We're a young company with our first machines promised to two brickworks this season, and about 60 a year after that. What they need is a floor-mounted palletizing robot arm that picks up a whole layer of loose fired bricks, turns it if needed, and stacks it on a pallet. People do that by hand today. A layer weighs up to 300 kg. It's 1,000 mm wide, up to 1,250 mm long and 120 mm high, with no strap, and the bricks differ by up to 5 mm in length.

It has to place the middle of a layer 2.4 m from its slew axis, from floor level up to a 1.5 m stack, over at least 300° of swing, and give every other layer a quarter turn. We want three layers a minute, all day, in abrasive dust. It stands on an ordinary factory slab with floor anchors and no foundation, with its feet inside a 2.5 m square. The whole machine must stay under 3.5 t for the customers' forklifts. They have 380 V three-phase, 15 kW, and air at 6 bar. If power, air or a hose fails, the arm stays where it is and keeps hold of the bricks. Some customers will bring their own tools later, so the arm needs an ISO 9409-1-250-6-M12 tool face.

Our maker is a foundry and machine shop that also does plate work and welding. They have no boring mill, so bores that share an axis can't be cut in one set-up, and a whole welded frame won't fit on their router.

**Design reasoning**

## What the layer asks of the grip

A loose layer held at two sides fails by slipping or by folding in the middle.

- Slip: 300 kg is 2,943 N. Two 100 mm cylinders pull with 4,418 N each at 6 bar, 8.8 kN in all. At a friction of 0.5 on both sides that holds 8.8 kN, three times the weight.
- Fold: the weight bends the layer with 2,943 × 1.0 / 8 = 370 N m. The grip acts 20 mm above the layer's underside, so 100 mm of brick arches over it: 8.8 kN × 0.1 m = 880 N m, or 2.4 times.

| Way to hold the layer | Verdict |
|---|---|
| Suction | Porous, dusty brick and open joints leak |
| Forks underneath | Need gaps under every layer |
| Stiff side jaws | The longest bricks take the whole grip |
| Sprung side jaws | Chosen |

Each jaw carries four spring-steel combs of ten fingers. A finger takes 8,836 / 40 = 221 N and bends about 16 mm, of which 4.6 mm, below the slits' ends, is its own. A row of bricks that is 5 mm longer than the next presses 2.5 mm further into each jaw, which raises its fingers' load by about half at most. A finger also tilts by 6°. The pads fall back by 8° above their knee, so they keep bearing low down.

The jaws open from 938 to 1,282 mm between the pads. They roll in two slotted tracks, and a centre lever with two rods keeps them in step. The clamp's frame floats ±8 mm on springs, which softens the landing.

## Keeping the layer level

| Choice | Alternative | Why the alternative loses |
|---|---|---|
| Two parallelograms level the wrist | A driven tilt axis | Another motor, reducer and brake at the end of the arm |
| J3's drive at the shoulder, with a push rod | Drive in the elbow | 137 kg there adds 137 × 9.81 × 1.16 = 1,560 N m to J2 |
| Wide stand | Base anchored directly | See below |

The lower arm is 1,250 mm, the forearm 1,300, the shoulder offset 250 and the wrist offset 200. The clamp's middle lies 40 mm off J4, which I subtract.

- At the floor, with J2 at 68° and the forearm 34.3° down: 250 + 1,159 + 1,074 + 200 − 40 = 2,643 mm.
- With J2 at 40° and the forearm 24° up, the reach is 2,400 mm and the combs' lower edge stands 1,750 mm above the floor.

## Torque at full reach

The clamp weighs about 185 kg, so the flange carries 485 kg. All masses are estimates until the first unit is weighed.

| Axis | Needs | Reducer, rated / peak |
|---|---|---|
| J1 | 180° in 4 s. Load 485 × 2.4² = 2,800 kg m², arm about as much: 5,600 × 0.785 = 4,400 N m | 4,900 / 12,250 |
| J2 | Load and arm, taken as about 970 kg at the elbow: 970 × 9.81 × 1.16 = 11,000 N m, less 5,500 from a balancer | 7,000 / 17,500 |
| J3 | Load and wrist 7,650, forearm 570, less counterweight 1,580: about 6,600 N m | 7,000 / 17,500 |
| J4 | A quarter turn in 2 s: 110 kg m² × 1.57 = 170 N m | 1,470 / 3,675 |

Without the balancer J2 would exceed its rating. Its two nested springs pull 28 kN at 194 mm from the axis with the arm fully forward. A 7.5 kW motor gives 48 N m, or 10,600 N m through J2's ratio of 221, so the reducer sets the limit. The drives limit the motors' peak current for the same reason: to 90 N m on J1, 79 on J2 and J3, and 21 on J4.

The wrist housing is aluminium because of J3. About 40 kg would become 105 kg in iron and add 830 N m, which takes J3 past 7,000.

The push rod carries about 50 kN when the linkage is near its limit angle, and 110 kN at J3's peak torque. A spherical roller bearing between crank and lower arm closes that force close to the links. Its static rating is 228 kN.

## Standing on a thin slab

Pack and clamp tip the base with 485 × 9.81 × 2.9 = 13.8 kN m. Over the base's 704 mm bolt circle that is a 20 kN pull on the slab; between posts 1,720 mm apart it is 8 kN. Hence a stand of 140 mm square tube.

The welded stand can't be faced. A separate ring plate is faced instead, and screwed down over shims that are peeled to fit.

## Pieces and how they're made

At 60 a year, sand patterns pay and permanent moulds don't. Most castings get about 1.2° of draft, machined pads and holes for clamping. Opposed bores are cut in two set-ups, the second clocked on the first.

| Family | Material | Process |
|---|---|---|
| Turret, arms, crank, links | Ductile iron | Sand casting, milled faces and bores |
| Base, motor adapters, counterweight | Cast iron | Sand casting |
| Wrist housing | A356 | Sand casting in a core pack |
| Heavily loaded shafts and pins | 42CrMo4 | Turning |
| Clamp pins, spacers, axles | C45 | Turning |
| Stand, clamp frame, jaws | S235, S355 | Sawn tube, laser-cut and bent plate, welded |
| Combs | Spring steel | Laser-cut soft, tapped, then hardened |
| Finger pads | TPU | Injection moulding |

Bought: motors, cycloidal reducers, bearings, seals, cylinders, valves and connectors.

## Cables, air and a safe failure

The harness rises through J1's hollow reducer. It is clamped untwisted at mid-range, so 180° each way over 1.3 m of free length twists it about 140° a metre. A conduit enters the lower arm on J2's axis, where its length doesn't change, and ends on the forearm; single leads go on to the wrist.

Every motor has a spring-applied brake. A pilot-operated check valve in each gripping port locks the air in its cylinder. Below 5 bar a pressure switch on either cylinder stops the lift; the layer would fold at 6 / 2.4 = 2.5 bar. Each cylinder needs its own switch: if one leaks empty, the grip falls to 2.4 / 2 = 1.2 times the folding moment and pulls off-centre, so bricks can drop, and a switch on the other wouldn't see it. The two are wired in series. Exhaust air blows dust out of the tracks.

## Assembly and service

1. Anchor the stand and level the ring plate. Join base, J1 reducer and turret beforehand, as the turret's screws go in from below, and bolt them on as one.
2. Lower the arm and crank between the turret's cheeks, and push both reducers in from outside.
3. Add forearm, push rod, counterweight and balancer, then the wrist, then the levelling links from the right.
4. Bolt the clamp's carrier to the flange, build the rest of the clamp on the bench and hang it on the carrier by its posts and springs.
5. Set each axis to zero with 8 mm gauge pins.

The balancer is welded shut so that no screw can release its springs. If a spring breaks it is exchanged whole, with a jack screw unloading its eye pin.

## Check against the brief

| Target | Verdict |
|---|---|
| 300 kg loose layer | To be tested on dusty brick; calculated at 2.4 times against folding, 3 against slipping. A 1,250 mm layer stands out 25 mm at each end of the 1,200 mm row of combs, so its end bricks need trying too |
| 2.4 m, floor to 1.5 m stack | Met: 2,643 mm at the floor, 1,750 mm high at 2.4 m |
| 300° swing, quarter turns | Met: 360° on J1, ±180° on J4; the clamp's outside lead is to be tried beyond a quarter turn |
| Three layers a minute | To be tested: 8 s slewing, 8 s lifting and lowering, 2 s for the jaws |
| All day in dust | To be tested: pivots have lip seals, tracks are blown out |
| Slab, feet in 2.5 m square | Feet met, 2,070 × 2,200 mm; anchors to be tested in the slab |
| Under 3.5 t | Met: about 2.9 t, estimated |
| 380 V, 15 kW | To be tested: the motors add up to 25.5 kW but don't peak together |
| 6 bar air | Met: the grip is sized at 6 bar, and at the switches' 5 bar still holds 2.0 times the folding moment |
| Holds on failure | To be tested: the brakes' holding torque and the valves' leakage, which a switch sees in each cylinder |
| ISO tool face | Met for the screws, pin and 160 mm recess; missed for the rim, which is 308 mm where the standard has 315, so the flange must be made larger |
| 60 a year, no boring mill | Sand patterns suit the number. The alignment of opposed bores from two set-ups isn't shown: what their bearings and reducers allow has to be worked out, and measured on the first castings |
| First machines this season | Not yet secured: J1's new stop, 15 casting patterns and the pads' mould have to come first |

Weak spots I still have to settle:

- J3 holds 94% of its rating at full reach, so a heavier clamp isn't allowed. That rests on estimated masses, and the 360 N m left carry only 28 kg more at the wrist. Clamp and wrist must be weighed before release; if together they come out more than 28 kg over the estimate, the clamp must lose mass or the counterweight gain it.
- Two exhaust tubes sag to almost 500 mm below the flange, but a layer's top stands at 473. They need tying up, at a place that still lets the jaws travel their 172 mm each; that has to be tried on the first clamp.
- If one jaw closes on a fixed stack, the near carriage plates can bend. They must be made strong enough for 17.6 kN on that jaw, as the centring lever adds the other jaw's 8.8 kN to the cylinders' own; the thickness is still to be worked out.
- J1's stop holds the drive's peak torque, not a crash at full speed. Before release it must get shock absorbers that catch the loaded arm from full speed, and parts sized for their force; whether they fit between base and turret is still to be checked.
- The combs can reach the stand's rails. The controller must therefore be set to keep clamp and layer out of the stand's outline, 2,070 × 2,200 mm, wherever their underside is below 700 mm.

The model doesn't have these changes yet: it still lacks the shock absorbers at J1's stop with the parts sized for their force, the ties for the two exhaust tubes, the stronger carriage plates and the 315 mm rim.

design.py (build123d, millimetres) builds the pieces and their assembly, and ends with product, the parts list, where each made piece names the folder of its shop programs. Its other words: bodies: what moves as one, the first standing still; joins: how the copies of a body hold; joints: a tree, each at 0 in the pose drawn; stops: copies that meet at the end of a range; loops: pins that close a linkage; couples: gears, screws, belts and cables; followers: pushed along until they touch; springs: their two ends; cables: drawn only; order: each copy with the way it comes from, and how far; show: about six seconds of the product at work; stands: false if it is held, hung or bolted down; mounted: what a wall, door or bench holds; pushed: stays until it is moved on; carries: the load of its use; yearly: how many are made in a year; spec: the ratings, loads, sizes and flows of such a product; drives: what moves each axis; tools: tool points with their payload; unit: two parts of one bought reducer or screw. Part 1 of 6:

FILE: design.py
"""Four-axis brick palletizing robot with a pneumatic comb clamp, on its welded stand.

Arm pieces are built in side view: X to the rear, Y up, Z to the right, with the origin on a pivot.
Stand, base and clamp pieces are built with Z up.
"""

import math
from collections import namedtuple
from contextlib import contextmanager
from functools import cache

from build123d import *


# ---------------------------------------------------------------- pose
J1_POSE = 15  # slew from the stand's -y side
J2_POSE = -3  # lower arm, forward of upright
J3_POSE = 10.5  # forearm, below level
J4_POSE = -10  # clamp against the arm
STOP_LEVER_POSE = 25

# ---------------------------------------------------------------- skeleton
SHOULDER_OUT, SHOULDER_UP = 250, 620  # J2 from the J1 axis and above the turret's seat
LOWER_ARM, FOREARM, CRANK = 1250, 1300, 420
REAR_OFFSET = (335, 150)  # short side of the first levelling parallelogram
HORN_OFFSET = (-215, 455)  # short side of the second
J4_OUT = 200  # J4 ahead of the wrist pivot
RANGES = {"J1": (-270, 90), "J2": (-42, 68), "J3": (-45, 75), "J4": (-180, 180)}  # J3's 120 degrees lie where the upper link clears wrist and elbow

# ---------------------------------------------------------------- stock
SHEET, THIN, PLATE_5, PLATE_6, PLATE_8, PLATE_10, PLATE_16, PLATE_19, PLATE_25 = 3.04, 3.42, 4.76, 6.35, 7.94, 9.53, 15.88, 19.05, 25.4
BEND, WIDE_BEND = 1.25, 1.7  # inner radius of bends in S235 and S355, in thicknesses
DRAFT = 1.2  # of sand castings
LEAD_IN = 1  # chamfer of seats and shaft ends
EDGE_BREAK = 0.3  # of cut edges that a hand meets, on pieces that aren't tumbled
SPOT_FACE = 1.5  # a head's seat lies so far under the cast skin
PRESS = 0.04  # interference of pressed pins
SHRINK = 0.09  # of the push rod's pins and the steady pin, which go in chilled: 75 MPa keep their eyes from gaping
TIGHT = 0.03  # bores that hold a pressed ring or shaft are so much under size
PLAY = 0.05  # of spigots
PITCH = {3: 0.5, 4: 0.7, 5: 0.8, 6: 1, 8: 1.25, 10: 1.5, 12: 1.75, 16: 2, 20: 2.5, 24: 3}
TAP_DRILL = {3: 2.5, 4: 3.3, 5: 4.2, 6: 5, 8: 6.8, 10: 8.5, 12: 10.2, 16: 14, 20: 17.5, 24: 21}
CLEAR = {3: 3.4, 4: 4.5, 5: 5.5, 6: 6.6, 8: 9, 10: 11, 12: 13.5, 16: 17.5, 20: 22}
HEX = {3: 5.5, 4: 7, 5: 8, 6: 10, 8: 13, 10: 16, 12: 18, 16: 24, 20: 30, 24: 36}  # across flats
CAP_HEAD = {3: 5.5, 4: 7, 5: 8.5, 6: 10, 8: 13, 10: 16, 12: 18, 16: 24, 20: 30}
SUNK_HEAD = 2.24  # ISO 10642, in diameters
Diamond = namedtuple("Diamond", "d head land shank long")  # a locating pin's head: diameter, length, width of its lands; its shank: diameter, length
SMALL_DIAMOND, BIG_DIAMOND = Diamond(10, 10, 2.5, 6, 9), Diamond(16, 13, 3.5, 8, 12)  # DIN 6321 form C
OUTPUT_DIAMOND = Diamond(10, 24, 2.5, 10, 8)  # a straight one
DIAMOND_PRESS = 0.015  # their shanks are ground to n6
CLAMP_HOLE = 8  # holds a casting on the machine's table

# ---------------------------------------------------------------- stand
POST_X, POST_Y, POST_TOP = 860, 925, 575
TUBE, TUBE_WALL, TUBE_R = 139.7, 4.76, 10
RAIL_TOP = 305
BRACE, BRACE_AT = 101.6, 440  # its axis from the middle of the stand
FOOT, FOOT_HOLES = 350, 256
FOOT_GUSSET, TOP_GUSSET = (100, 195), (250, 235)
CORNER_PLATE = 240  # its inner edge, from the middle of the stand
# The robot's plate is faced on its own outside ROBOT_SEAT_R, and screwed to the corner plates over shims that are peeled to take up the welds' distortion
ROBOT_PLATE_R, ROBOT_SEAT_R, ROBOT_SEAT = 385, 300, 24
PLATE_SHIM, PLATE_SCREWS = (22, 56, 2), (335, 28)  # the screws' radius, and their angle each side of a corner plate's middle
BASE_FACE = RAIL_TOP + PLATE_SHIM[2] + ROBOT_SEAT

# ---------------------------------------------------------------- base
BASE_R, BASE_FOOT, BASE_PAD = 380, 35, 5
BASE_CONE, BASE_TOP = (328, 303), 120
BASE_BOLT_R, BASE_BOLT_ANGLES = 352, (30, 60, 90, 120, 150, 210, 240, 270, 300, 330)
BOX_END, BOX_HALF, BOX_LOW, TOWER_FROM, TOWER_TOP, EAR_TOP = 575, 135, 160, 455, 283, 345
BOX_RIB = (24, 11, 130)  # on each lower corner of the connector box: wide, proud, high
FORK_X, FORK_Y, FORK_WIDE = 365, 300, 70  # a fork bracket's place on its ear
FORK_BOLTS = [(x, z) for x in (25, 85) for z in (-17, 17)]
STOP_PIVOT, STOP_SEAT, STOP_LEVER, STOP_EARS = 535, TOWER_TOP + 2, (163, 40), (56, 126)
STOP_SCREW, STOP_SUNK = (25, 50, 20), 19.5  # the lever's shoulder screw; a bore takes so much of its shoulder, and its thread no bending
# The lever lands on a rubber pad, squeezes it by an eighth, and then lies flat on the ear's milled nose.
# J1's peak torque puts 35 kN on its tip: 250 MPa in the lever, 100 MPa on the nose and 22 kN on the pivot
STOP_SWING, STOP_PAD, STOP_PAD_HIGH = 26, (50, 61), 20  # the swing; the face, from the pivot
NOSE_SWING, NOSE, NOSE_HIGH = 27.5, (66, 89), 32
POINTER, POINTER_AT = (100, 30, 32), (-100, 251)  # J1's zero pointer: long, wide, high; its y and z on the tower
HOOD_Y, HOOD_Z = (-66, 14), 102
TURRET_SEAT = 270  # above the base face

# ---------------------------------------------------------------- drives, in catalogue sizes
Servo = namedtuple("Servo", "side length spigot circle bolt shaft reach key")
BIG_SERVO = Servo(180, 365, 114.3, 200, 12, 42, 79, 12)
SMALL_SERVO = Servo(130, 240, 110, 145, 8, 24, 55, 8)
KEY_PROUD, KEYWAY = 3, 3.3  # DIN 6885 keys 12 x 8 and 8 x 7: they bear on their flanks (h9 in JS9), and their backs are free
MOTOR_FLANGE = 18
# z = 0 is the output face. case, flange: radius, from, to; gears: where the spur stage lies; bolts: radius and angles of each row on a carrier post
# wheel: radius, from, to of a hollow unit's centre gear
Reducer = namedtuple("Reducer", "length case flange screws bolt carrier disc cranks planet gears bolts bore wheel sleeve")
J1_REDUCER = Reducer(190, (255, 12, 185), (297, 130, 150), (277, 24), 12, 225, 238, 125, 45, (-22, -4), ((198, (-15, 0, 15)),), 110, (161.5, -60, -38), (-150, 190))
ARM_REDUCER = Reducer(130, (176, 10, 128), (205, 75, 102), (192, 24), 12, 145, 158, 85, 62, (134, 148), ((94, (-8.5, 8.5)), (120, (-19.5, -6.5, 6.5, 19.5))), 48, None, None)
J4_REDUCER = Reducer(115, (126, 8, 112), (148, 10, 75), (138, 16), 10, 96, 106, 62, 20, (119, 133), ((68, (-20, 0, 20)),), 50, (112, 140, 158), (0, 200))
J1_MOTOR_AT, J1_MOTOR_ANGLE = 190, 60
J4_MOTOR_AT = 140
MOTOR_STEP = 4  # the J1 and J4 motors stand on machined pads, so high above the cast skin and so much narrower than their flanges
J1_PINION, ARM_PINION, J4_PINION = (28, 94, 116), (22.5, 144, 158), (27.5, 100, 118)  # radius, from, to
ARM_FACE = 250  # the J2 and J3 output faces, each side of the arm's plane
ADAPTER_FLANGE, ADAPTER = 18, 190
SEALING_CAP = 12

# ---------------------------------------------------------------- turret
DRUM_R, DECK, TURRET_FLANGE = 312, 150, (370, -8, 10)
FLANGE_HOLES_R = 347
CHEEK, CHEEK_R, LEG_OUT = (258, 370), 225, 312
BRACKET_AT, BRACKET_FACE = (65, 545), 314  # the link bracket's pad
CAM_ARC, CAM_NOSE = (-28, 50), 415  # the stop cam, from the turret's front
TRUNNION, BALANCER_Z, BALANCER_R = (405, 576), 50, 165
BALANCER_ARM = 195

# ---------------------------------------------------------------- pivots: their bearings
Taper = namedtuple("Taper", "code bore od width cone cup rollers")
SMALL_TAPER, BIG_TAPER = Taper(30208, 40, 80, 19.75, 18, 16, 17), Taper(32014, 70, 110, 25, 25, 19, 26)
# Two taper bearings back to back. seat: depth of the first cup; land: the shoulder between the cups; collar, seal: bore and width of the seal; cap, screws: the cap's diameter and its screws' radius
Pair = namedtuple("Pair", "name taper seat land collar seal cap screws")
LINK_PAIR = Pair("Link", SMALL_TAPER, 29, 10, 60, 8, 106, 47)
PUSH_PAIR = Pair("Push rod", BIG_TAPER, 37, 10, 90, 10, 134, 61.5)
HUB_PAIR = PUSH_PAIR._replace(name="Bell hub", land=40, collar=80)
LINK_GAP, LINK_BOSS, PUSH_BOSS, LINK_CAP = 3, 76, 90, 7
PIN_RIM, PIN_HEAD = 11, 8  # a pin's head: beyond its journal, and high
SEAT_STEP = 2  # eyes and hubs are so much wider than the journals that pass through them
PIVOT_CAP, PIVOT_CAP_SCREWS, PIVOT_SPIGOT = (148, 14), 64, 5
SHIM = 0.5  # under each pivot cap; its thickness is chosen at assembly to set the preload
PIVOT_SEAT, PIVOT_SEAL = 32, 44
SHAFT_SEAT, SHAFT_COLLAR = BIG_TAPER.bore + SEAT_STEP, HUB_PAIR.collar
# Its inner ring is pressed on the crank's pin and clamped. Its outer ring, whose load stands still, floats in its seat: the two reducers place the links.
STEADY, STEADY_FLOAT, STEADY_GAP, STEADY_BOSS = (70, 125, 38), 1, 6, (88, 50)  # the boss inside the hub: radius, depth
PIVOT_STACK = PIVOT_SPIGOT + BIG_TAPER.width

# ---------------------------------------------------------------- end stops, mastering and conduit clamps
# The stops hold a drive's peak torque or a falling arm; from full speed the controller's limits brake the axis first.
LINKAGE = (-64, 57)  # J3 less J2
OVERRUN = 0.5  # from the end of a range to its buffer
BUFFER, BUFFER_STUD = (50, 20), (10, 12)
STOP_R, STOP_HALF, STOP_BLOCKS = 216, 34, {"J2": -80, "J3": -105}  # the turret's two stop blocks, round the shoulder's axis
LOWER_LUGS, CRANK_LUGS = (186, 246), (-246, -200)
GAUGE_PIN = 8  # at each axis' zero, a pin goes into a reamed hole on both sides of the joint
CONDUIT, CONDUIT_CLAMP, CONDUIT_SCREWS = 36, (71, 30, 58), 52  # DIN 3015-1, size 5

# ---------------------------------------------------------------- lower arm: rows of (along, front, rear, left, right, narrower at the rear)
LOWER_ROWS = [(20, -118, 118, -146, 240, 0), (120, -112, 112, -147, 236, 2), (210, -94, 110, -148, 206, 8), (310, -74, 108, -149, 166, 16), (440, -66, 104, -150, 150, 22),
              (600, -72, 99, -150, 150, 22), (760, -84, 92, -150, 150, 22), (900, -100, 82, -152, 153, 16), (1020, -112, 72, -156, 158, 8), (1130, -110, 66, -162, 164, 2),
              (1250, -84, 80, -168, 168, 0)]
LOWER_WALL, LOWER_PARTING, HUB_R, HUB_LEFT = 14, 22, 150, -150
FORK_GAP, FORK_FACE, FORK_R, SADDLE = 110, 185, 92, 1090

# ---------------------------------------------------------------- forearm: rows of (along, bottom, top, half width), from the elbow
JOINT_FACE, JOINT_FLANGE = -220, 22
FOREARM_ROWS = [(-235, 45, 197, 96), (-490, 35, 174, 86), (-700, -2, 142, 79), (-890, -34, 114, 73), (-1080, -50, 58, 65), (-1300, -54, 54, 60)]
FOREARM_WALL, TIP_R, TIP_HALF = 11, 58, 62
ELBOW_HALF, ELBOW_TOP, ELBOW_PARTING = 105, 232, -56
PUSH_PIN_BOSS = 64  # radius of the eyes on crank and tail
ROD_EYE, ROD_DEPTH = 50, 46  # width of the rear link's eyes; depth of its shank and the push rod's
REAR_LINK_EYE, PUSH_ROD_EYE = (52, ROD_EYE), (72, PUSH_BOSS)
PUSH_ROD_Z, REAR_LINK_Z, UPPER_LINK_Z = -129, 408, 126
UPPER_EYE, UPPER_FLANGE = (-61, 13), (22, 81, 74)
LONG_EYE = UPPER_EYE[1] - UPPER_EYE[0]
BELL_HUB, BELL_TOP_FACE, BELL_PARTING = (212, 332), 266, 248
WEIGHT_AT, WEIGHT_ANGLE, WEIGHT_R, WEIGHT_Z = 700, 17, 265, (-320, -510)
WEIGHT_TOP, WEIGHT_FLAT = 238, 180  # its two flats; the lower one clears the base with the forearm fully up and its buffer squeezed

# ---------------------------------------------------------------- wrist: rows of (height, front, rear, left, right, narrower at the right rear)
WRIST_ROWS = [(-214, -348, -84, -178, 193, 0), (-96, -348, 26, -178, 193, 0), (0, -348, 30, -178, 193, 0), (85, -325, -8, -150, 152, 2), (140, -310, -24, -126, 141, 12), (200, -296, -36, -84, 129, 26),
              (290, -273, -60, -42, 99, 20), (355, -264, -86, -34, 64, 2), (440, -262, -132, -34, 55, 0)]
WRIST_WALL, WRIST_FACE, HORN_R, HORN_FACES = 12, 220, 80, (-46, 62)
WRIST_EDGE = 8  # radius of the lower edge, under the first row
NECK_R, NECK_FACE, MOTOR_PAD = 155, -246, -63
J4_OUTPUT = NECK_FACE - J4_REDUCER.flange[2]
OUTPUT_RING, TOOL_FLANGE, TOOL_R = 15, 27, 154
TOOL_CIRCLE, TOOL_RECESS, TOOL_PIN = 250, (160, 8), 12  # ISO 9409-1-250-6-M12
J4_PILOT, RING_PILOT, HUB_PILOT = 80, 90, 150  # centre the output ring, the tool flange and the clamp

# ---------------------------------------------------------------- clamp: z = 0 is the tool flange's face, the jaws close along y
CARRIER_TOP, POST_AT_X, POST_AT_Y = -45, 298, (228, 305)
FLOAT, FLOAT_SPRING = 8, (5.5, 41, 4.5, 57, 68)  # wire, outside, coils, fitted, free
BEAM_TOP = CARRIER_TOP - PLATE_8 - FLOAT_SPRING[3]
BEAM, BEAM_X = (1200, 90, 48), 322  # length, height, flange; the web's outer face
TRACK, TRACK_WALL, TRACK_X, TRACK_SLOT = 60.325, 3.97, 296, 14.287  # precision tube, drawn over a mandrel: no bead, and 52.4 +0.3 inside
TRACK_TOP = BEAM_TOP - BEAM[1]
CROSS, CROSS_WALL, CROSS_Y, CROSS_Z = 50.8, 2.38, (-290, 290), -166
# The middle tube carries the centring lever's pivot: 2 kN as the arm moves, and 17.6 kN if one jaw closes on a fixed stack
PIVOT_TUBE, PIVOT_TUBE_HIGH, PIVOT_TUBE_Z = (76.2, 4.76, 10), 63.5, -160  # wide, wall, corner
POST_BLOCK = (125, 8, 45)  # under each pair of posts, between two ribs: long; from and to, off the web's outer face
JAW_TOP, JAW_BEAM, JAW_WALL = -276, (1200, 95, 45), PLATE_8
NEAR_JAW, FAR_JAW = -550, 470  # the jaw beams' outer faces
COMB, FINGERS, SLIT, FINGER = (300, 317), 10, 2.5, 167
# A gripping finger tilts by 6 degrees. Above its knee the pad falls back by 8, so that it bears 20 above the comb's edge.
# A 120 high layer of loose bricks then has 100 of arch: 880 N m at 6 bar, against the 370 that would fold it.
PAD, PAD_KNEE, PAD_TOP = (27, 68, 13), 20, 6
PAD_SCREWS = {11: (11, 20), 56: (5.5, 16)}  # by their height on the pad: the head's level, and the length
COMB_SCREWS = ((-138, -69, 0, 69, 138), (-24, -70))
PIN_SPAN, PIN_Z = 146, -302
ROLLER, AXLES = (20, 52, 14), (-73, 167)  # from the middle of the pins, inward
ROLLER_GAP, GUIDE_BUTTON = 3.5, (24, 2.2, 10)  # the buttons leave a trolley 0.36 of play in its slot: diameter, height, stem
TROLLEY_Y = (-300, 321)
CYLINDER_X, CYLINDER_Z, CYLINDER_REAR, STROKE = 220, -400, -353, 400
CYLINDER_BODY = 138 + STROKE  # ISO 15552, 100 bore
LUG_REACH, SHUT = 100, 56
# Each cylinder hangs on two balls, so that no error of the jaws loads its rod sideways: an ISO 15552 MP6 flange behind, and an ISO 8139 eye on the rod
BALL_BORE, BALL_WIDE, SWIVEL_PLATE, SWIVEL_REACH, ROD_EYE_REACH = 20, 25, 15, 41, 77
NEAR_BALL, FAR_BALL = CYLINDER_REAR - SWIVEL_REACH, 438
ROD_NUT, ROD_NUT_HIGH, RUN_OUT = FAR_BALL - ROD_EYE_REACH, 10, 3  # the jam nut's face on the eye
ROD_OUT = ROD_NUT - ROD_NUT_HIGH - RUN_OUT - CYLINDER_REAR - CYLINDER_BODY - 51
LUG_X = (110, CYLINDER_X - 31)
LEVER_R, LEVER_POSE, TAB_PIN, SHOULDER_LONG, SHOULDER_SUNK = 115, 30, (60, 405), 10, 20
LEVER_SCREW, ROD_SCREW = (25, SHOULDER_SUNK + SHOULDER_LONG, 20), (16, SHOULDER_LONG, 12)
JUNCTION, JUNCTION_AT = (190, 100, 140), (-43, -400, -143)  # the middle of its back

# ================================================================ modelling tools
UP = (Align.CENTER, Align.CENTER, Align.MIN)
WAYS = {"+Z": Rot(0, 0, 0), "-Z": Rot(180, 0, 0), "+X": Rot(0, 90, 0), "-X": Rot(0, -90, 0), "+Y": Rot(-90, 0, 0), "-Y": Rot(90, 0, 0)}
FLIP = WAYS["-Z"]

# A feature's place lies on the surface, with its z pointing out of the metal.
Holes = namedtuple("Holes", "places d depth kind pitch", defaults=["drill", None])  # drill, eased (its mouth broken), sunk, ream or tap (through); dowel (reamed) or blind (tapped)
Seat = namedtuple("Seat", "place d depth kind start", defaults=["fit", 0])  # fit, lead (the far end of a fit), plain, spot (a spot face) or cored; start: where its own wall begins
Pad = namedtuple("Pad", "place size corner", defaults=[12])  # a machined face: a diameter, or (x, y)


def polar(r, angle):
    return r * math.cos(math.radians(angle)), r * math.sin(math.radians(angle))


def spot(x, y, z, way="+Z"):
    return Pos(x, y, z) * WAYS[way]


def circle_of(place, r, count, start=0):
    return [place * Pos(*polar(r, start + 360 * k / count)) for k in range(count)]


def grid_of(place, xs, ys):
    return [place * Pos(x, y) for x in xs for y in ys]


def both(value):
    return -value, value


def rounded(points, plane=Plane.XY):
    """A face from corners (x, y) or (x, y, radius)."""
    with BuildSketch() as sketch:
        Polygon(*[p[:2] for p in points], align=None)
        for x, y, r in (p for p in points if len(p) == 3):
            fillet(sketch.vertices().sort_by_distance((x, y, 0))[0], r)
    face = sketch.sketch.face()
    return plane * (face if face.normal_at().Z > 0 else -face)


def oblong(x0, x1, y0, y1, r, plane=Plane.XY):
    return rounded([(x0, y0, r), (x1, y0, r), (x1, y1, r), (x0, y1, r)], plane)


def belt(circles):
    """A face whose outline runs anticlockwise round circles (x, y, r); it passes inside those with a negative radius."""
    runs = []
    for (ax, ay, ar), (bx, by, br) in zip(circles, circles[1:] + circles[:1]):
        out = math.atan2(by - ay, bx - ax) - math.acos((ar - br) / math.hypot(bx - ax, by - ay))
        n = Vector(math.cos(out), math.sin(out))
        runs.append((Vector(ax, ay) + n * ar, Vector(bx, by) + n * br))
    edges = []
    for (a, b), (c, _) in zip(runs, runs[1:] + runs[:1]):
        edges += [Edge.make_line(a, b), Edge.make_tangent_arc(b, b - a, c)]
    return Face(Wire(edges))


def disc(x, y, r):
    return Face(Wire.make_circle(r, Plane(origin=(x, y, 0))))


def slab(outline, low, high, parting=None, edge=0):
    """A cast body between two heights, drafted away from the parting, with its edges rounded."""
    parting = min(max((low + high) / 2 if parting is None else parting, low), high)
    with BuildPart() as body:
        for end in (low, high):
            if end != parting:
                face = Pos(0, 0, parting) * outline
                extrude(face if end > parting else -face, abs(end - parting), taper=DRAFT)
        if edge:
            fillet([e for end in (low, high) if end != parting for e in body.edges().filter_by_position(Axis.Z, end - 0.01, end + 0.01)], edge)
    return body.part


def prism(outline, low, high):
    return Solid.extrude(Pos(0, 0, low) * outline, Vector(0, 0, high - low))


def block(x0, x1, y0, y1, z0, z1):
    return Solid.make_box(x1 - x0, y1 - y0, z1 - z0, Plane(origin=(x0, y0, z0)))


def barrel(place, d, low, high):
    return place * Solid.make_cylinder(d / 2, high - low, Plane(origin=(0, 0, low)))


def turned(profile):
    """A body of revolution about Z from (radius, z) corners."""
    return Solid.revolve(rounded(profile, Plane.XZ), 360, Axis.Z)


def tube_profile(inner, outer, low, high, edge=0.5):
    return [(inner / 2, low), (outer / 2 - edge, low), (outer / 2, low + edge), (outer / 2, high - edge), (outer / 2 - edge, high), (inner / 2, high)]


def cross_section(front, rear, left, right, r, parting=0, narrower=(0, 0)):
    """Corners (across, Z) of a cast link's section; front and rear faces lean in from the parting."""
    lean_l, lean_r = (abs(z - parting) * math.tan(math.radians(DRAFT + 0.2)) for z in (left, right))
    return [(front, parting), (front + lean_l, left, r), (rear - lean_l, left + narrower[0], r), (rear, parting), (rear - lean_r, right - narrower[1], r), (front + lean_r, right, r)]


def level(y):
    return Plane(origin=(0, y, 0), x_dir=(1, 0, 0), z_dir=(0, -1, 0))


def station(x):
    return Plane(origin=(x, 0, 0), x_dir=(0, 1, 0), z_dir=(1, 0, 0))


def lofted(faces, ruled=True):
    return Solid.make_loft([f.outer_wire() for f in faces], ruled)


def blended(body, *bosses):
    """A cast body with its (boss, radius of the blend)."""
    for boss, r in bosses:
        whole = body + boss
        body = whole.fillet(r, new_edges(body, boss, combined=whole))
    return body


def countersink(h):
    return SUNK_HEAD * int(h.d) if h.kind == "sunk" else h.d + 2 * EDGE_BREAK


def hole_body(h):
    r = h.d / 2
    if h.kind == "dowel":
        core, floor = r - (0.1 if r <= 6 else 0.25), -h.depth - 0.4
        return turned([(0, 0.5), (r, 0.5), (r, -h.depth), (core, -h.depth), (core, floor), (0, floor - 0.6 * core)])
    if h.kind in ("sunk", "eased"):
        mouth = countersink(h) / 2
        return turned([(0, 0.5), (mouth, 0.5), (mouth, 0), (r, r - mouth), (r, -h.depth), (0, -h.depth)])
    if h.kind != "blind":
        return turned([(0, 0.5), (r, 0.5), (r, -h.depth), (0, -h.depth)])
    core, floor = (h.d - h.pitch if h.pitch else TAP_DRILL[h.d]) / 2, -h.depth - 3 * (h.pitch or PITCH[h.d])
    return turned([(0, 0.5), (r, 0.5), (r, -h.depth), (core, -h.depth), (core, floor), (0, floor - 0.6 * core)])


def seat_body(s):
    r, top = s.d / 2, -s.start
    edge = {"fit": LEAD_IN, "lead": LEAD_IN, "plain": EDGE_BREAK}.get(s.kind)
    mouth = [(0, top), (r + edge, top), (r, top - edge)] if edge else [(0, top), (r, top)]
    return s.place * turned([*mouth, (r, -s.depth), (0, -s.depth)])


def machine(seats=(), holes=()):
    """Cuts seats and holes from the part that is being built."""
    for s in seats:
        add(seat_body(s), mode=Mode.SUBTRACT)
    for h in holes:
        tool = hole_body(h)
        add([place * tool for place in h.places], mode=Mode.SUBTRACT)


def locating_holes(places, depth, diamond):
    """In the piece that holds a joint's round dowel and its diamond pin."""
    return [Holes(places[:1], diamond.d, depth, "dowel"), Holes(places[1:], diamond.shank, diamond.long + 2, "dowel")]


def spot_face(place, d):
    return Seat(place, d, SPOT_FACE, "spot", -0.5)


def clamp_holes(points, low, high, wall):
    """Holes through both walls of a hollow casting."""
    return Holes([spot(x, y, z, way) for x, y in points for z, way in ((high, "+Z"), (low, "-Z"))], CLAMP_HOLE, wall)


def link_seats(near, length, pair=LINK_PAIR, tight=TIGHT):
    """The housing of a link pin's two bearings, from the face that meets the link."""
    far, od = near * Pos(0, 0, -length) * FLIP, pair.taper.od
    return [Seat(near, od - tight, pair.seat), Seat(far, od - tight, length - pair.seat - pair.land), Seat(near, od - 10, length, "cored")]


def eye_seats(face, length, pair):
    """An eye that holds a link pin, from the face under the pin's head."""
    d = pair.taper.bore + SEAT_STEP
    return [Seat(face, d, length), Seat(face * Pos(0, 0, -length) * FLIP, d, 3, "lead")]


def grease_holes(inlet, outlet, wall):
    """A gear chamber is filled through a nipple, with the plug of its outlet taken out."""
    return [Holes([inlet], 6, wall, "tap"), Holes([outlet], 10, wall, "tap", 1)]


def link_pads(near, length, d=106):
    return [Pad(near, d), Pad(near * Pos(0, 0, -length) * FLIP, d)]


def link_cap_holes(near, length, pair=LINK_PAIR):
    return Holes(circle_of(near * Pos(0, 0, -length) * FLIP, pair.screws, 4, 45), 6, 12, "blind")


def pivot_seats(face, length):
    """One ear of the elbow or wrist fork, from its outer face."""
    return [Seat(face, BIG_TAPER.od, PIVOT_SEAT), Seat(face, SHAFT_COLLAR + 20, PIVOT_SEAL, "fit", PIVOT_SEAT), Seat(face, SHAFT_COLLAR + 10, length, "cored")]


def pivot_cap_holes(faces):
    return Holes([p for face in faces for p in circle_of(face, PIVOT_CAP_SCREWS, 3, 15)], 10, 20, "blind")


def motor_screws(place, servo):
    return circle_of(place, servo.circle / 2, 4, 45)


def motor_pad(place, servo):
    return Pad(place, (servo.side - MOTOR_STEP, servo.side - MOTOR_STEP), 20)


def raised(pad):
    """The metal under a motor's pad."""
    return pad.place * prism(oblong(*both(pad.size[0] / 2), *both(pad.size[1] / 2), pad.corner), -MOTOR_STEP - 1, 0)


def carrier_bolts(place, r):
    """The bolts on a reducer's three carrier posts."""
    return [place * Pos(*polar(radius, post + step)) for post in (60, 180, 300) for radius, steps in r.bolts for step in steps]


def stop_ends(axis):
    """The turret's stop block as a link sees it at each end of its range, and the side from which the link's lug comes."""
    return [(Rot(0, 0, STOP_BLOCKS[axis] - end + side * OVERRUN), side) for end, side in zip(RANGES[axis], (1, -1))]


def stop_lugs(axis, sides, parting):
    face = STOP_HALF + BUFFER[1]
    corners = [(100, face, 4), (246, face, 4), (236, 114, 14), (30, 140, 4)]
    return [slab(turn * rounded([(x, s * y, r) for x, y, r in corners[::s]]), *sides, parting) for turn, s in stop_ends(axis)]


def buffer_holes(axis, sides):
    seats = [turn * spot(STOP_R, s * (STOP_HALF + BUFFER[1]), sum(sides) / 2, "-Y" if s > 0 else "+Y") for turn, s in stop_ends(axis)]
    return Holes(seats, BUFFER_STUD[0], BUFFER_STUD[1] + 3, "blind")


def gauge_at(axis, z, way):
    return stop_ends(axis)[0][0] * spot(218, 95, z, way)


def conduit_screws(seat):
    return grid_of(seat, both(CONDUIT_SCREWS / 2), [0])


# ================================================================ castings
# Each has a skin (its outer body), a room (what cores keep free), seats, pads and holes.

# ---------------------------------------------------------------- base
BASE_SEAT = spot(0, 0, BASE_TOP)
BASE_BOLTS = [Pos(*polar(BASE_BOLT_R, a)) for a in BASE_BOLT_ANGLES]
FORK_PLACES = [Pos(sx * FORK_X, sy * FORK_Y, BASE_FOOT) * Plane(origin=(0, 0, 0), x_dir=(0, sy, 0), z_dir=(sy, 0, 0)).location for sy in (-1, 1) for sx in (-1, 1)]
PANEL = Plane(origin=(BOX_END, 0, 0), x_dir=(0, 1, 0), z_dir=(1, 0, 0)).location
PANEL_SCREWS = [*grid_of(Pos(), both(119), (24, 104, 184, 264)), *grid_of(Pos(), both(40), (24, 264))]
LANE_CLAMP, LANE_SCREWS, LANE_HIGH, LANE_UP = Pos(268, 0, 8), grid_of(Pos(), [0], both(99)), 70, 23  # holds the harness under the base's roof
GUARD_R, GUARD_TOP, GUARD_EAR = (165, 245), 56, 274  # a sheet ring between the harness and the turning heads of J1's carrier screws
GUARD_SCREWS = circle_of(Pos(), GUARD_EAR, 3, 60)
LOOP_AT, LOOP_R = (-12, 138), 114  # the harness' slack loop under the J1 reducer
LANES = {CONDUIT: [-8], 14: [-64, -84, -44], 8: [42, 54, 30]}
STOP_FACE = spot(STOP_PIVOT, 0, STOP_SEAT)
POINTER_SEAT = Pos(TOWER_FROM, POINTER_AT[0], BASE_PAD) * Rot(0, DRAFT, 0) * spot(0, 0, POINTER_AT[1] - BASE_PAD, "-X")  # its x points up the tower
POINTER_SCREWS = grid_of(Pos(), [20], both(8))
BASE_SEATS = [Seat(BASE_SEAT, 2 * J1_REDUCER.case[0] + PLAY, 50), Seat(STOP_FACE, STOP_SCREW[0], STOP_SUNK)]
BASE_PADS = [Pad(BASE_SEAT, 2 * BASE_CONE[1] - 4), Pad(FLIP, 2 * BASE_R - 6), Pad(STOP_FACE, 54)]
BASE_HOLES = [Holes([Pos(0, 0, BASE_FOOT) * p for p in BASE_BOLTS], CLEAR[20], BASE_FOOT),
              Holes(circle_of(BASE_SEAT, *J1_REDUCER.screws), 12, 24, "blind"),
              Holes([f * spot(x, 0, z, "+Y") for f in FORK_PLACES for x, z in FORK_BOLTS], 16, BASE_FOOT - BASE_PAD, "tap"),
              Holes([PANEL * p for p in PANEL_SCREWS], 6, 12, "blind"),
              Holes([STOP_FACE * Pos(0, 0, -STOP_SUNK)], STOP_SCREW[2], 30, "tap"), Holes([spot(FLANGE_HOLES_R, 0, BOX_LOW)], GAUGE_PIN, 10, "dowel"),
              Holes([p * spot(0, 0, GUARD_TOP, "-Z") for p in GUARD_SCREWS], 6, 14, "blind"), Holes([POINTER_SEAT * p for p in POINTER_SCREWS], 5, 10, "blind"),
              Holes([LANE_CLAMP * p * spot(0, 0, LANE_HIGH, "-Z") for p in LANE_SCREWS], 6, 16, "blind"),
              Holes(grid_of(Pos(0, 0, BASE_FOOT), both(310), both(305)) + grid_of(Pos(0, 0, BASE_FOOT), both(300), both(385)), CLAMP_HOLE, BASE_FOOT - BASE_PAD)]


def lever_flank(swing, side=1):
    """The flank of the stop lever, swung to one side: x points along it toward the pivot, and y to the ear on the +y side."""
    return Rot(0, 0, -side * swing) * Pos(0, side * STOP_LEVER[1] / 2)


def stop_nose(side):
    """As cast, with stock on its face."""
    (x0, y0, _), (x1, y1, _) = ((lever_flank(NOSE_SWING) * Pos(-along, 0)).position for along in NOSE)
    corners = [(x1, y1 - 3, 2), (x0, y0 - 3, 2), (x0, 100), (x1, 100, 5)]
    return Pos(STOP_PIVOT, 0) * slab(rounded([(x, side * y, *r) for x, y, *r in corners[::side]]), TOWER_TOP - 1, TOWER_TOP + NOSE_HIGH, 0)


@cache
def base_skin():
    ear = rounded([(130, 200), (250, 130), (FORK_X + 44, 300, 30), (FORK_X + 44, FORK_Y + 128, 25), (FORK_X - 46, FORK_Y + 128, 25), (130, 345)])
    with BuildPart() as base:
        add(slab(disc(0, 0, BASE_R), 0, BASE_FOOT, BASE_PAD))
        corner = slab(ear, BASE_PAD, BASE_FOOT, BASE_PAD)
        for side in (corner, corner.mirror(Plane.YZ)):
            add([side, side.mirror(Plane.XZ)])
        add(turned([(0, 20), (BASE_CONE[0] + 6, 20), (BASE_CONE[0] + 6, BASE_FOOT), (BASE_CONE[0], BASE_FOOT + 6), (BASE_CONE[1], BASE_TOP), (0, BASE_TOP)]))
        rib = slab(oblong(280, 410, -9, 9, 4), 30, BASE_TOP, 0) & turned([(0, 30), (395, 30), (BASE_CONE[1], BASE_TOP - 10), (0, BASE_TOP - 10)])
        add([Rot(0, 0, a) * rib for a in (45, 135, 225, 315)])
        add(slab(oblong(BASE_CONE[1] + 4, BOX_END - 20, -BOX_HALF + 2, BOX_HALF - 2, 14), BASE_PAD, BOX_LOW, BASE_PAD, 10))
        add(prism(oblong(240, 400, -BOX_HALF + 8, BOX_HALF - 8, 10), 10, BASE_TOP - 6))
        add(slab(oblong(TOWER_FROM, BOX_END + 20, -BOX_HALF - 2, BOX_HALF + 2, 14), BASE_PAD, TOWER_TOP, BASE_PAD, 4))
        for side in (-1, 1):
            add([slab(oblong(472, 560, *sorted(side * y for y in STOP_EARS), 12), STOP_SEAT - 10, EAR_TOP, 0, 8), stop_nose(side)])
        add(slab(disc(STOP_PIVOT, 0, 27.5), TOWER_TOP - 1, STOP_SEAT, 0))
        add(slab(oblong(BOX_END - BOX_RIB[0], BOX_END + 20, *both(BOX_HALF + BOX_RIB[1]), 12), BASE_PAD, BOX_RIB[2], BASE_PAD, 6))
        add(block(BOX_END, BOX_END + 40, -200, 200, -10, 400), mode=Mode.SUBTRACT)
    return base.part


@cache
def base_room():
    with BuildPart() as room:
        add(turned([(0, -50), (306, -50), (306, 35), (290, 72), (0, 72)]))
        add([Rot(0, 0, 60 + 120 * k) * prism(oblong(GUARD_EAR - 15, 320, -14, 14, 10), GUARD_TOP, 80) for k in range(3)], mode=Mode.SUBTRACT)
        add([prism(oblong(200, 480, -108, 108, 15), 24, 78), prism(oblong(200, 360, -114, 114, 15), 12, 40)])
        add(prism(oblong(335, 490, -110, 110, 15), 23, BOX_LOW - 18))
        add(prism(oblong(TOWER_FROM + 22, BOX_END + 80, -109, 109, 12), 35, TOWER_TOP - 28))
        add(barrel(STOP_FACE, 56, -STOP_SUNK - 30, 0), mode=Mode.SUBTRACT)  # a boss for the pivot's thread
    return room.part


@cache
def make_base():
    with BuildPart() as base:
        add(base_skin())
        add(base_room(), mode=Mode.SUBTRACT)
        add([Pos(STOP_PIVOT, 0) * lever_flank(NOSE_SWING, side) * block(-100, -55, *sorted((0, -10 * side)), TOWER_TOP, EAR_TOP) for side in (-1, 1)], mode=Mode.SUBTRACT)
        machine(BASE_SEATS, BASE_HOLES)
    return base.part


# ---------------------------------------------------------------- fork bracket: X outward, Y up
FORK_FOOT = 52
FORK_HOLES = [Holes([spot(x, FORK_FOOT, z, "+Y") for x, z in FORK_BOLTS], CLEAR[16], FORK_FOOT), Holes([spot(215, 88, 12)], 22, 24)]
FORK_SEATS = [spot_face(p, 26) for p in FORK_HOLES[0].places]


@cache
def fork_bracket_skin():
    half = FORK_WIDE / 2
    with BuildPart() as bracket:
        add(prism(rounded([(0, 0), (135, 0, 8), (165, 115), (132, 125), (118, FORK_FOOT, 8), (0, FORK_FOOT, 10)]), -half + 2, half - 2))
        add(slab(oblong(135, 370, 112, 242, 14), -half, half, edge=5))
        add(slab(rounded([(120, 4), (138, 4), (355, 118), (140, 118)]), -12, 12))
        add(slab(belt([(238, 228, 8), (344, 228, 8), (293, 266, 38)]), -13, 13, edge=4))
    return bracket.part


@cache
def fork_bracket_room():
    with BuildPart() as room:
        add(prism(oblong(163, 344, 144, 214, 10), -70, 70))
        add(barrel(Pos(293, 267), 40, -50, 50))
    return room.part


@cache
def make_fork_bracket():
    with BuildPart() as bracket:
        add(fork_bracket_skin())
        add(fork_bracket_room(), mode=Mode.SUBTRACT)
        machine(FORK_SEATS, FORK_HOLES)
    return bracket.part


# ---------------------------------------------------------------- turret: origin on the J1 axis, in the face that sits on the reducer
J2_AT = (-SHOULDER_OUT, SHOULDER_UP)
UPRIGHT = WAYS["+Y"]
CHEEK_FACES = [spot(*J2_AT, CHEEK[1]), spot(*J2_AT, -CHEEK[1]) * Rot(0, 180, 0)]
CHEEK_RECESS = CHEEK[1] - ARM_FACE - ARM_REDUCER.flange[1]
J1_MOTOR_XZ = polar(J1_MOTOR_AT, J1_MOTOR_ANGLE)
J1_MOTOR_PAD = spot(J1_MOTOR_XZ[0], DECK + MOTOR_STEP, J1_MOTOR_XZ[1], "+Y")
HARNESS = {CONDUIT: [(-26, 0)], 14: [(24, 0), (12, 28), (12, -28)], 8: [(42, 12), (-6, 42), (-6, -42)]}  # cables by diameter, where they leave the deck
HARNESS_SEAT, HARNESS_SCREWS, HARNESS_CLAMP, HARNESS_GUIDE, HARNESS_POST = spot(0, DECK, 0, "+Y"), grid_of(Pos(), both(84), [0]), 20, 8, 180
BRACKET_PAD = spot(*BRACKET_AT, BRACKET_FACE)
BRACKET_SCREWS, BRACKET_DOWELS = grid_of(Pos(), both(36), both(36)), grid_of(Pos(), both(38), [0])
TRUNNION_EAR, TRUNNION_R = 50, 38
J1_GREASE = spot(235, DECK, 20, "+Y"), spot(-30, DECK, -190, "+Y")
J1_SEAL, J1_DRAIN = (120, 140, 12), spot(DRUM_R, 46, 0, "+X")  # the deck's seal runs on the reducer's cable sleeve; the drain lies at the chamber's floor
TRUNNION_FACES = [spot(*TRUNNION, BALANCER_Z + BALANCER_R + 2 + TRUNNION_EAR), spot(*TRUNNION, BALANCER_Z - BALANCER_R - 2 - TRUNNION_EAR, "-Z")]
FLANGE_TOP = spot(0, TURRET_FLANGE[2], 0, "+Y") * Rot(0, 0, 180)  # its x points to the turret's front
CAM_SCREWS = [Pos(*polar(FLANGE_HOLES_R, a)) for a in (-22.5, -7.5, 7.5, 22.5, 37.5)]
TURRET_SEATS = [*(Seat(f, 2 * ARM_REDUCER.flange[0] + 2, CHEEK_RECESS, "plain") for f in CHEEK_FACES),
                *(Seat(f, 2 * ARM_REDUCER.case[0] + PLAY, CHEEK_RECESS + 25, "fit", CHEEK_RECESS) for f in CHEEK_FACES),
                *(Seat(f, 2 * ARM_REDUCER.case[0] + 6, CHEEK[1] - CHEEK[0], "cored", CHEEK_RECESS + 25) for f in CHEEK_FACES),
                Seat(spot(0, TURRET_FLANGE[1], 0, "-Y"), 2 * J1_REDUCER.carrier + PLAY, -TURRET_FLANGE[1]),
                Seat(HARNESS_SEAT, J1_SEAL[1], J1_SEAL[2] + 2), Seat(J1_MOTOR_PAD, BIG_SERVO.spigot + PLAY, 22 + MOTOR_STEP)]
TURRET_PADS = [*(Pad(f, 2 * CHEEK_R - 20) for f in CHEEK_FACES), Pad(BRACKET_PAD, (104, 104)), *(Pad(f, 2 * TRUNNION_R - 2) for f in TRUNNION_FACES), motor_pad(J1_MOTOR_PAD, BIG_SERVO)]
TURRET_HOLES = [Holes([p for f in CHEEK_FACES for p in circle_of(f * Pos(0, 0, -CHEEK_RECESS), *ARM_REDUCER.screws, 7.5)], 12, 30, "blind"),
                Holes(carrier_bolts(WAYS["-Y"], J1_REDUCER), 20, 34, "tap"),
                Holes(motor_screws(J1_MOTOR_PAD, BIG_SERVO), 12, 24 + MOTOR_STEP, "tap"), Holes([HARNESS_SEAT * p for p in HARNESS_SCREWS], 10, 22, "tap"),
                *grease_holes(*J1_GREASE, 22), Holes([J1_DRAIN], 20, 22, "tap", 1.5),
                Holes([BRACKET_PAD * p for p in BRACKET_SCREWS], 16, 33, "blind"), *locating_holes([BRACKET_PAD * p for p in BRACKET_DOWELS], 22, BIG_DIAMOND),
                Holes([Pos(*J2_AT) * gauge_at("J2", LEG_OUT, "+Z"), Pos(*J2_AT) * gauge_at("J3", -LEG_OUT, "-Z")], GAUGE_PIN, LEG_OUT - CHEEK[0], "ream"),
                Holes([spot(0, TURRET_FLANGE[2], FLANGE_HOLES_R, "+Y")], GAUGE_PIN, 18, "ream"),
                Holes([p for f in TRUNNION_FACES for p in circle_of(f, 27, 3)], 8, 16, "blind"), Holes(TRUNNION_FACES, 22, TRUNNION_EAR, "ream"),
                Holes([FLANGE_TOP * p for p in CAM_SCREWS], 12, 18, "tap"),
                Holes([FLANGE_TOP * Pos(*polar(FLANGE_HOLES_R, 52.5 + 15 * k)) for k in range(19) if k not in (8, 9)], 13.5, 18, "eased"),
                Holes([FLANGE_TOP * Pos(*polar(FLANGE_HOLES_R, a)) for a in (172.5, 187.5, -30, -15, 0, 15, 30)], CLAMP_HOLE, 18),
                clamp_holes([(-200, 320), (0, 330), (-40, 200)], -LEG_OUT, LEG_OUT, 60)]


@cache
def turret_skin():
    rows = [(50, -90, 90, 248, 296), (165, -165, 97, 261, 306), (290, -290, 72, 265, 312), (470, -410, 10, 265, 312), (620, -455, -45, 265, 312)]
    leg = lofted([oblong(x0, x1, z0, z1, 14, level(y)) for y, x0, x1, z0, z1 in rows])
    cheek = slab(disc(*J2_AT, CHEEK_R + 2), *CHEEK, CHEEK[0], 8)
    flange_r, under, over = TURRET_FLANGE
    right, left = (f.position.Z for f in TRUNNION_FACES)
    with BuildPart() as turret:
        add(UPRIGHT * turned([(0, under), (flange_r, under), (flange_r, over, 3), (DRUM_R, over, 8), (DRUM_R, DECK, 12), (0, DECK)]))
        add(raised(TURRET_PADS[-1]))
        for body in (leg, cheek):
            add([body, body.mirror(Plane.XY)])
        add(prism(rounded([(-60, 470), (130, 486), (315, 546, 15), (315, 616, 15), (130, 612), (-60, 660)]), CHEEK[0] + 2, LEG_OUT - 2))  # carries the link bracket and the right trunnion
        add(prism(oblong(BRACKET_AT[0] - 55, BRACKET_AT[0] + 55, BRACKET_AT[1] - 55, BRACKET_AT[1] + 55, 12), LEG_OUT - 10, BRACKET_FACE))
        add(prism(belt([(245, TRUNNION[1], 26), (*TRUNNION, TRUNNION_R)]), right - TRUNNION_EAR, right))
        add(prism(belt([(125, 140, 12), (250, 140, 12), (*TRUNNION, TRUNNION_R - 2)]), left + 3, left + TRUNNION_EAR - 3))  # left trunnion web
        add(barrel(Pos(*TRUNNION), 2 * TRUNNION_R, left, left + TRUNNION_EAR))
        stop, root = oblong(STOP_R - STOP_HALF, STOP_R + STOP_HALF, *both(STOP_HALF), 6), LEG_OUT - 30
        for axis, sides in (("J2", (LOWER_LUGS[0], root)), ("J3", (-root, CRANK_LUGS[1] + 6))):
            add(Pos(*J2_AT) * Rot(0, 0, STOP_BLOCKS[axis]) * prism(stop, *sides))
        add(Pos(*J2_AT) * block(-40, 40, CHEEK_R - 7, CHEEK_R + 10, CHEEK[1] - 45, CHEEK[1] + 5), mode=Mode.SUBTRACT)  # flat on the right cheek
    return turret.part

@cache
def turret_room():
    with BuildPart() as room:  # the J1 gear chamber
        add(UPRIGHT * turned([(0, -60), (176, -60), (176, 34), (297, 34, 10), (297, DECK - 22, 3), (62, DECK - 22), (62, DECK + 40), (0, DECK + 40)]))
        left = TRUNNION_FACES[1].position.Z
        add(block(158, 320, 20, DECK, left + 12, left + TRUNNION_EAR - 12), mode=Mode.SUBTRACT)  # a rib under the trunnion web
    return room.part


@cache
def make_turret():
    with BuildPart() as turret:
        add(turret_skin())
        add(turret_room(), mode=Mode.SUBTRACT)
        machine(TURRET_SEATS, TURRET_HOLES)
    return turret.part


# ---------------------------------------------------------------- motor adapter: z = 0 lies on the reducer's flange
ADAPTER_FACE = spot(0, 0, ADAPTER)
NECK_SIDE = Pos(94, 0, 95) * Rot(0, 90 - DRAFT, 0) * Pos(-45, 0)
PLUG_SEAT = spot_face(spot(*NECK_SIDE.position, "+X"), 16)
ARM_GREASE = Rot(0, 0, -90) * NECK_SIDE, PLUG_SEAT.place * Pos(0, 0, -SPOT_FACE)
ADAPTER_SEATS = [Seat(FLIP, 2 * ARM_REDUCER.case[0] + PLAY, 12), Seat(ADAPTER_FACE, BIG_SERVO.spigot + PLAY, 25)]
ADAPTER_PADS = [Pad(FLIP, 2 * ARM_REDUCER.flange[0] - 2), Pad(ADAPTER_FACE, (BIG_SERVO.side, BIG_SERVO.side))]
ADAPTER_HOLES = [Holes(circle_of(Pos(0, 0, ADAPTER_FLANGE), *ARM_REDUCER.screws, 7.5), CLEAR[12], ADAPTER_FLANGE),
                 Holes(motor_screws(ADAPTER_FACE, BIG_SERVO), 12, 25, "blind"), *grease_holes(*ARM_GREASE, 19),
                 Holes(circle_of(ADAPTER_FACE, 66, 4, 45), CLAMP_HOLE, 25), Holes(circle_of(Pos(0, 0, ADAPTER_FLANGE), ARM_REDUCER.screws[0] + 2, 4, 45), CLAMP_HOLE, ADAPTER_FLANGE)]


@cache
def motor_adapter_skin():
    with BuildPart() as adapter:
        add(turned([(0, 0), (205, 0), (204.5, ADAPTER_FLANGE), (182, ADAPTER_FLANGE), (181, 40), (168, 82, 20), (140, 88, 6), (134, 106, 8), (0, 106)]))
        add(slab(oblong(-94, 94, -94, 94, 8), 95, ADAPTER, 0))
    return adapter.part


@cache
def motor_adapter_room():
    return turned([(0, -40), (170, -40), (170, 28), (168, 32), (158, 68, 10), (76, 86, 10), (74, ADAPTER - 25), (0, ADAPTER - 25)])


@cache
def make_motor_adapter():
    with BuildPart() as adapter:
        add(motor_adapter_skin())
        ends = adapter.faces().sort_by(Axis.Z)
        chamfer([*ends[0].edges(), *ends[-1].edges()], EDGE_BREAK)
        add(motor_adapter_room(), mode=Mode.SUBTRACT)
        machine([*ADAPTER_SEATS, PLUG_SEAT], ADAPTER_HOLES)
    return adapter.part


# ---------------------------------------------------------------- link bracket: in the turret's coordinates
LUG_AT = (J2_AT[0] + REAR_OFFSET[0], J2_AT[1] + REAR_OFFSET[1])
LUG_FACE = spot(*LUG_AT, REAR_LINK_Z + ROD_EYE / 2 + LINK_GAP, "-Z")
BRACKET_PARTING, BRACKET_BACK, BRACKET_ARM = 470, 504, 64
BRACKET_SEATS = [*link_seats(LUG_FACE, LINK_BOSS), Seat(spot(*BRACKET_AT, BRACKET_BACK), 44, BRACKET_BACK - BRACKET_FACE, "cored")]
BRACKET_PADS = [*link_pads(LUG_FACE, LINK_BOSS), Pad(BRACKET_PAD * FLIP, (100, 100))]
BRACKET_HOLES = [link_cap_holes(LUG_FACE, LINK_BOSS), Holes([spot(*BRACKET_AT, BRACKET_BACK) * p for p in BRACKET_SCREWS], CLEAR[16], BRACKET_BACK - BRACKET_FACE),
                 Holes([BRACKET_PAD * FLIP * p for p in BRACKET_DOWELS], 16, 22, "dowel"),
                 Holes(grid_of(spot(LUG_AT[0] - 10, 660, BRACKET_BACK), both(32), both(36)), CLAMP_HOLE, BRACKET_ARM)]


@cache
def link_bracket_skin():
    x, y = BRACKET_AT
    with BuildPart() as bracket:
        add(slab(oblong(x - 57, x + 57, y - 57, y + 57, 16), BRACKET_FACE, BRACKET_BACK, BRACKET_PARTING))
        add(slab(belt([(x, y + 10, 54), (*LUG_AT, 54)]), BRACKET_BACK - BRACKET_ARM, BRACKET_BACK, BRACKET_PARTING))
        add(slab(disc(*LUG_AT, 58), LUG_FACE.position.Z, LUG_FACE.position.Z + LINK_BOSS, BRACKET_PARTING, 3))
    return bracket.part


@cache
def make_link_bracket():
    with BuildPart() as bracket:
        add(link_bracket_skin())
        machine(BRACKET_SEATS, BRACKET_HOLES)
    return bracket.part


# ---------------------------------------------------------------- lower arm: origin on J2, Y along the arm
OUTPUT_SPIGOT = 120
HUB_FACE, STEADY_FACE = spot(0, 0, ARM_FACE), spot(0, 0, HUB_LEFT, "-Z")
FORK_FACES = [spot(0, LOWER_ARM, FORK_FACE), spot(0, LOWER_ARM, -FORK_FACE, "-Z")]
BALANCER_ANGLE = math.degrees(math.atan2(TRUNNION[1] - J2_AT[1], TRUNNION[0] - J2_AT[0]))  # the spring is slackest with the arm upright
EYE_AT, EYE_EARS = polar(BALANCER_ARM, BALANCER_ANGLE), (BALANCER_Z - 42, BALANCER_Z + 42)
# The eye pin is a slip fit with a draw thread. A DIN 15058 keeper in its slot holds it, on the side away from the springs' pull
EYE_PIN, KEEPER, KEEPER_SLOT = 25, (60, 20), 4.5
EYE_FACE = Rot(0, 0, BALANCER_ANGLE) * spot(BALANCER_ARM, 0, EYE_EARS[0], "-Z")  # the left ear; its x points away from the hub
KEEPER_AT, KEEPER_SCREWS = Pos(KEEPER_SLOT - (EYE_PIN + KEEPER[1]) / 2, 0), grid_of(Pos(), [0], both(18))
# Two buffers on the arm's back meet the forearm's tail and the push rod's lower eye, so that the linkage stays clear of its dead centres
LINKAGE_SEATS = [Pos(*polar(CRANK, LINKAGE[0] - OVERRUN)) * spot(-PUSH_PIN_BOSS - BUFFER[1], LOWER_ARM, ELBOW_PARTING + 10, "+X"),
                 Pos(*polar(CRANK, LINKAGE[1] + OVERRUN)) * spot(-PUSH_ROD_EYE[0] - BUFFER[1], 0, PUSH_ROD_Z + 24, "+X")]
LOWER_CONDUIT = spot(-64, 225, -25, "+X")
LOWER_SEATS = [Seat(HUB_FACE, OUTPUT_SPIGOT + PLAY, 7 + SEALING_CAP), Seat(HUB_FACE, 110, 44, "cored"), Seat(STEADY_FACE, STEADY[1], STEADY[2] + STEADY_FLOAT), Seat(STEADY_FACE, 114, STEADY_BOSS[1], "cored"),
               *(s for f in FORK_FACES for s in pivot_seats(f, FORK_FACE - FORK_GAP))]
LOWER_PADS = [Pad(HUB_FACE, 2 * ARM_REDUCER.carrier), Pad(STEADY_FACE, 166), *(Pad(f, 166) for f in FORK_FACES)]
LOWER_HOLES = [Holes(carrier_bolts(HUB_FACE, ARM_REDUCER), 16, 42, "tap"), pivot_cap_holes(FORK_FACES), Holes([gauge_at("J2", LOWER_LUGS[1], "+Z")], GAUGE_PIN, 14, "dowel"),
               buffer_holes("J2", LOWER_LUGS), Holes(LINKAGE_SEATS, BUFFER_STUD[0], BUFFER_STUD[1] + 3, "blind"),
               Holes(conduit_screws(LOWER_CONDUIT), 6, 14, "blind"),
               Holes([EYE_FACE], EYE_PIN, EYE_EARS[1] - EYE_EARS[0], "ream"), Holes([EYE_FACE * KEEPER_AT * p for p in KEEPER_SCREWS], 8, 25, "tap"),
               clamp_holes([(20, 330), (20, 640), (0, 1040)], -165, 165, 50)]


def lower_arm_loft(wall, rows):
    return lofted([rounded(cross_section(f + wall, r - wall, a + wall, b - wall, 24 - wall, LOWER_PARTING, (n, n)), level(y)) for y, f, r, a, b, n in rows], ruled=False)


def lower_arm_hollows(wall):
    """The scoop in the front face and the gap of the fork, which clear the forearm."""
    scoop = lofted([oblong(-260, x + wall, -half - wall, half + wall, 48 + wall, level(y)) for y, x, half in ((700, -92, 118), (880, -66, 114), (SADDLE + 20, -30, FORK_GAP - 1))])
    gap = prism(rounded([(-260, SADDLE - wall), (-15, SADDLE - wall), (140, 1000 - 1.2 * wall), (140, 1400), (-260, 1400)]), -FORK_GAP - 3 * wall, FORK_GAP + 3 * wall)
    return [scoop, gap]


@cache
def lower_arm_skin():
    body = blended(lower_arm_loft(0, LOWER_ROWS), (slab(disc(0, LOWER_ARM, FORK_R + 3), -FORK_FACE, FORK_FACE, LOWER_PARTING, 6), 8))
    with BuildPart() as arm:
        add(body)
        add(slab(disc(0, 0, HUB_R + 4), HUB_LEFT, ARM_FACE, LOWER_PARTING, 3))
        add(slab(belt([(*polar(100, BALANCER_ANGLE), 62), (*EYE_AT, 30)]), *EYE_EARS, LOWER_PARTING))  # balancer lug
        add(stop_lugs("J2", LOWER_LUGS, LOWER_PARTING))
        add([barrel(seat, BUFFER[0] + 4, -deep, 0) for seat, deep in zip(LINKAGE_SEATS, (20, 55))])
    return arm.part


@cache
def lower_arm_room():
    window = rounded([(885, -50, 45), (SADDLE + 20, -50), (SADDLE + 20, 50), (885, 50, 45)], station(-200))
    with BuildPart() as room:
        add(lower_arm_loft(LOWER_WALL, LOWER_ROWS[:-1]))
        add(lower_arm_hollows(LOWER_WALL), mode=Mode.SUBTRACT)
        add(block(-200, 200, -10, 160, ARM_FACE - 42, 300), mode=Mode.SUBTRACT)
        add(block(-200, 200, -10, 130, -200, HUB_LEFT + 32), mode=Mode.SUBTRACT)
        add(barrel(Pos(), 2 * (HUB_R - LOWER_WALL), HUB_LEFT + 31, ARM_FACE - 41))
        add(barrel(STEADY_FACE, 2 * STEADY_BOSS[0], -STEADY_BOSS[1], 0), mode=Mode.SUBTRACT)
        add(lower_arm_hollows(0))
        extrude(window, 205)
        extrude(oblong(175, 400, -66, 44, 40, station(60)), 110)  # hand hole for the conduit's clamp
        add(LOWER_CONDUIT * prism(oblong(-42, 42, -22, 22, 8), -30, 0), mode=Mode.SUBTRACT)
        add(prism(disc(0, 0, HUB_R) - disc(0, 0, 80), BALANCER_Z - 8, BALANCER_Z + 8) & block(-200, 200, -200, 60, 0, 100), mode=Mode.SUBTRACT)  # a rib behind the balancer's lug
        sector = rounded([(0, 0), polar(260, -130), polar(260, -60), polar(260, 8)])
        add(prism((disc(0, 0, HUB_R + 30) & sector).face(), -68, -12))  # the conduit comes in through the J2 axis, where its length stays the same
        add(prism(disc(0, 0, 260) - disc(0, 0, HUB_R + 5), BALANCER_Z - 17, BALANCER_Z + 17) & block(120, 270, -90, 50, 0, 100))
    return room.part


@cache
def make_lower_arm():
    with BuildPart() as arm:
        add(lower_arm_skin())
        add(lower_arm_room(), mode=Mode.SUBTRACT)
        machine(LOWER_SEATS, LOWER_HOLES)
    return arm.part


# ---------------------------------------------------------------- crank: origin on J3, X to the push rod's pin
CRANK_FACE, CRANK_INNER, CRANK_PARTING = spot(0, 0, -ARM_FACE) * Rot(0, 180, 0), -200, -218
CRANK_WEB = 46  # a full web, as the push rod pulls beside it
CRANK_PIN = spot(CRANK, 0, PUSH_ROD_Z - PUSH_BOSS / 2 - LINK_GAP - LONG_EYE, "-Z")
STUB_FACE, STUB_R, STUB_SEAT = spot(0, 0, HUB_LEFT - STEADY_GAP), 72, 80
WEIGHT_XY = polar(WEIGHT_AT, WEIGHT_ANGLE)
WEIGHT_FACE, WEIGHT_BOLT_R = spot(*WEIGHT_XY, WEIGHT_Z[0], "-Z"), 78
WEIGHT_DOWELS = [Rot(0, 0, a) * Pos(WEIGHT_BOLT_R, 0) for a in (90, 270)]
CRANK_SEATS = [Seat(CRANK_FACE, OUTPUT_SPIGOT + PLAY, 12), Seat(STUB_FACE, SHAFT_SEAT, STUB_SEAT + 2), *eye_seats(CRANK_PIN, LONG_EYE, PUSH_PAIR), Seat(WEIGHT_FACE, 110, CRANK_INNER - WEIGHT_Z[0], "cored")]
CRANK_PADS = [Pad(CRANK_FACE, 2 * ARM_REDUCER.carrier), Pad(STUB_FACE, 2 * STUB_R - 8), *link_pads(CRANK_PIN, LONG_EYE, 116), Pad(WEIGHT_FACE, 194)]
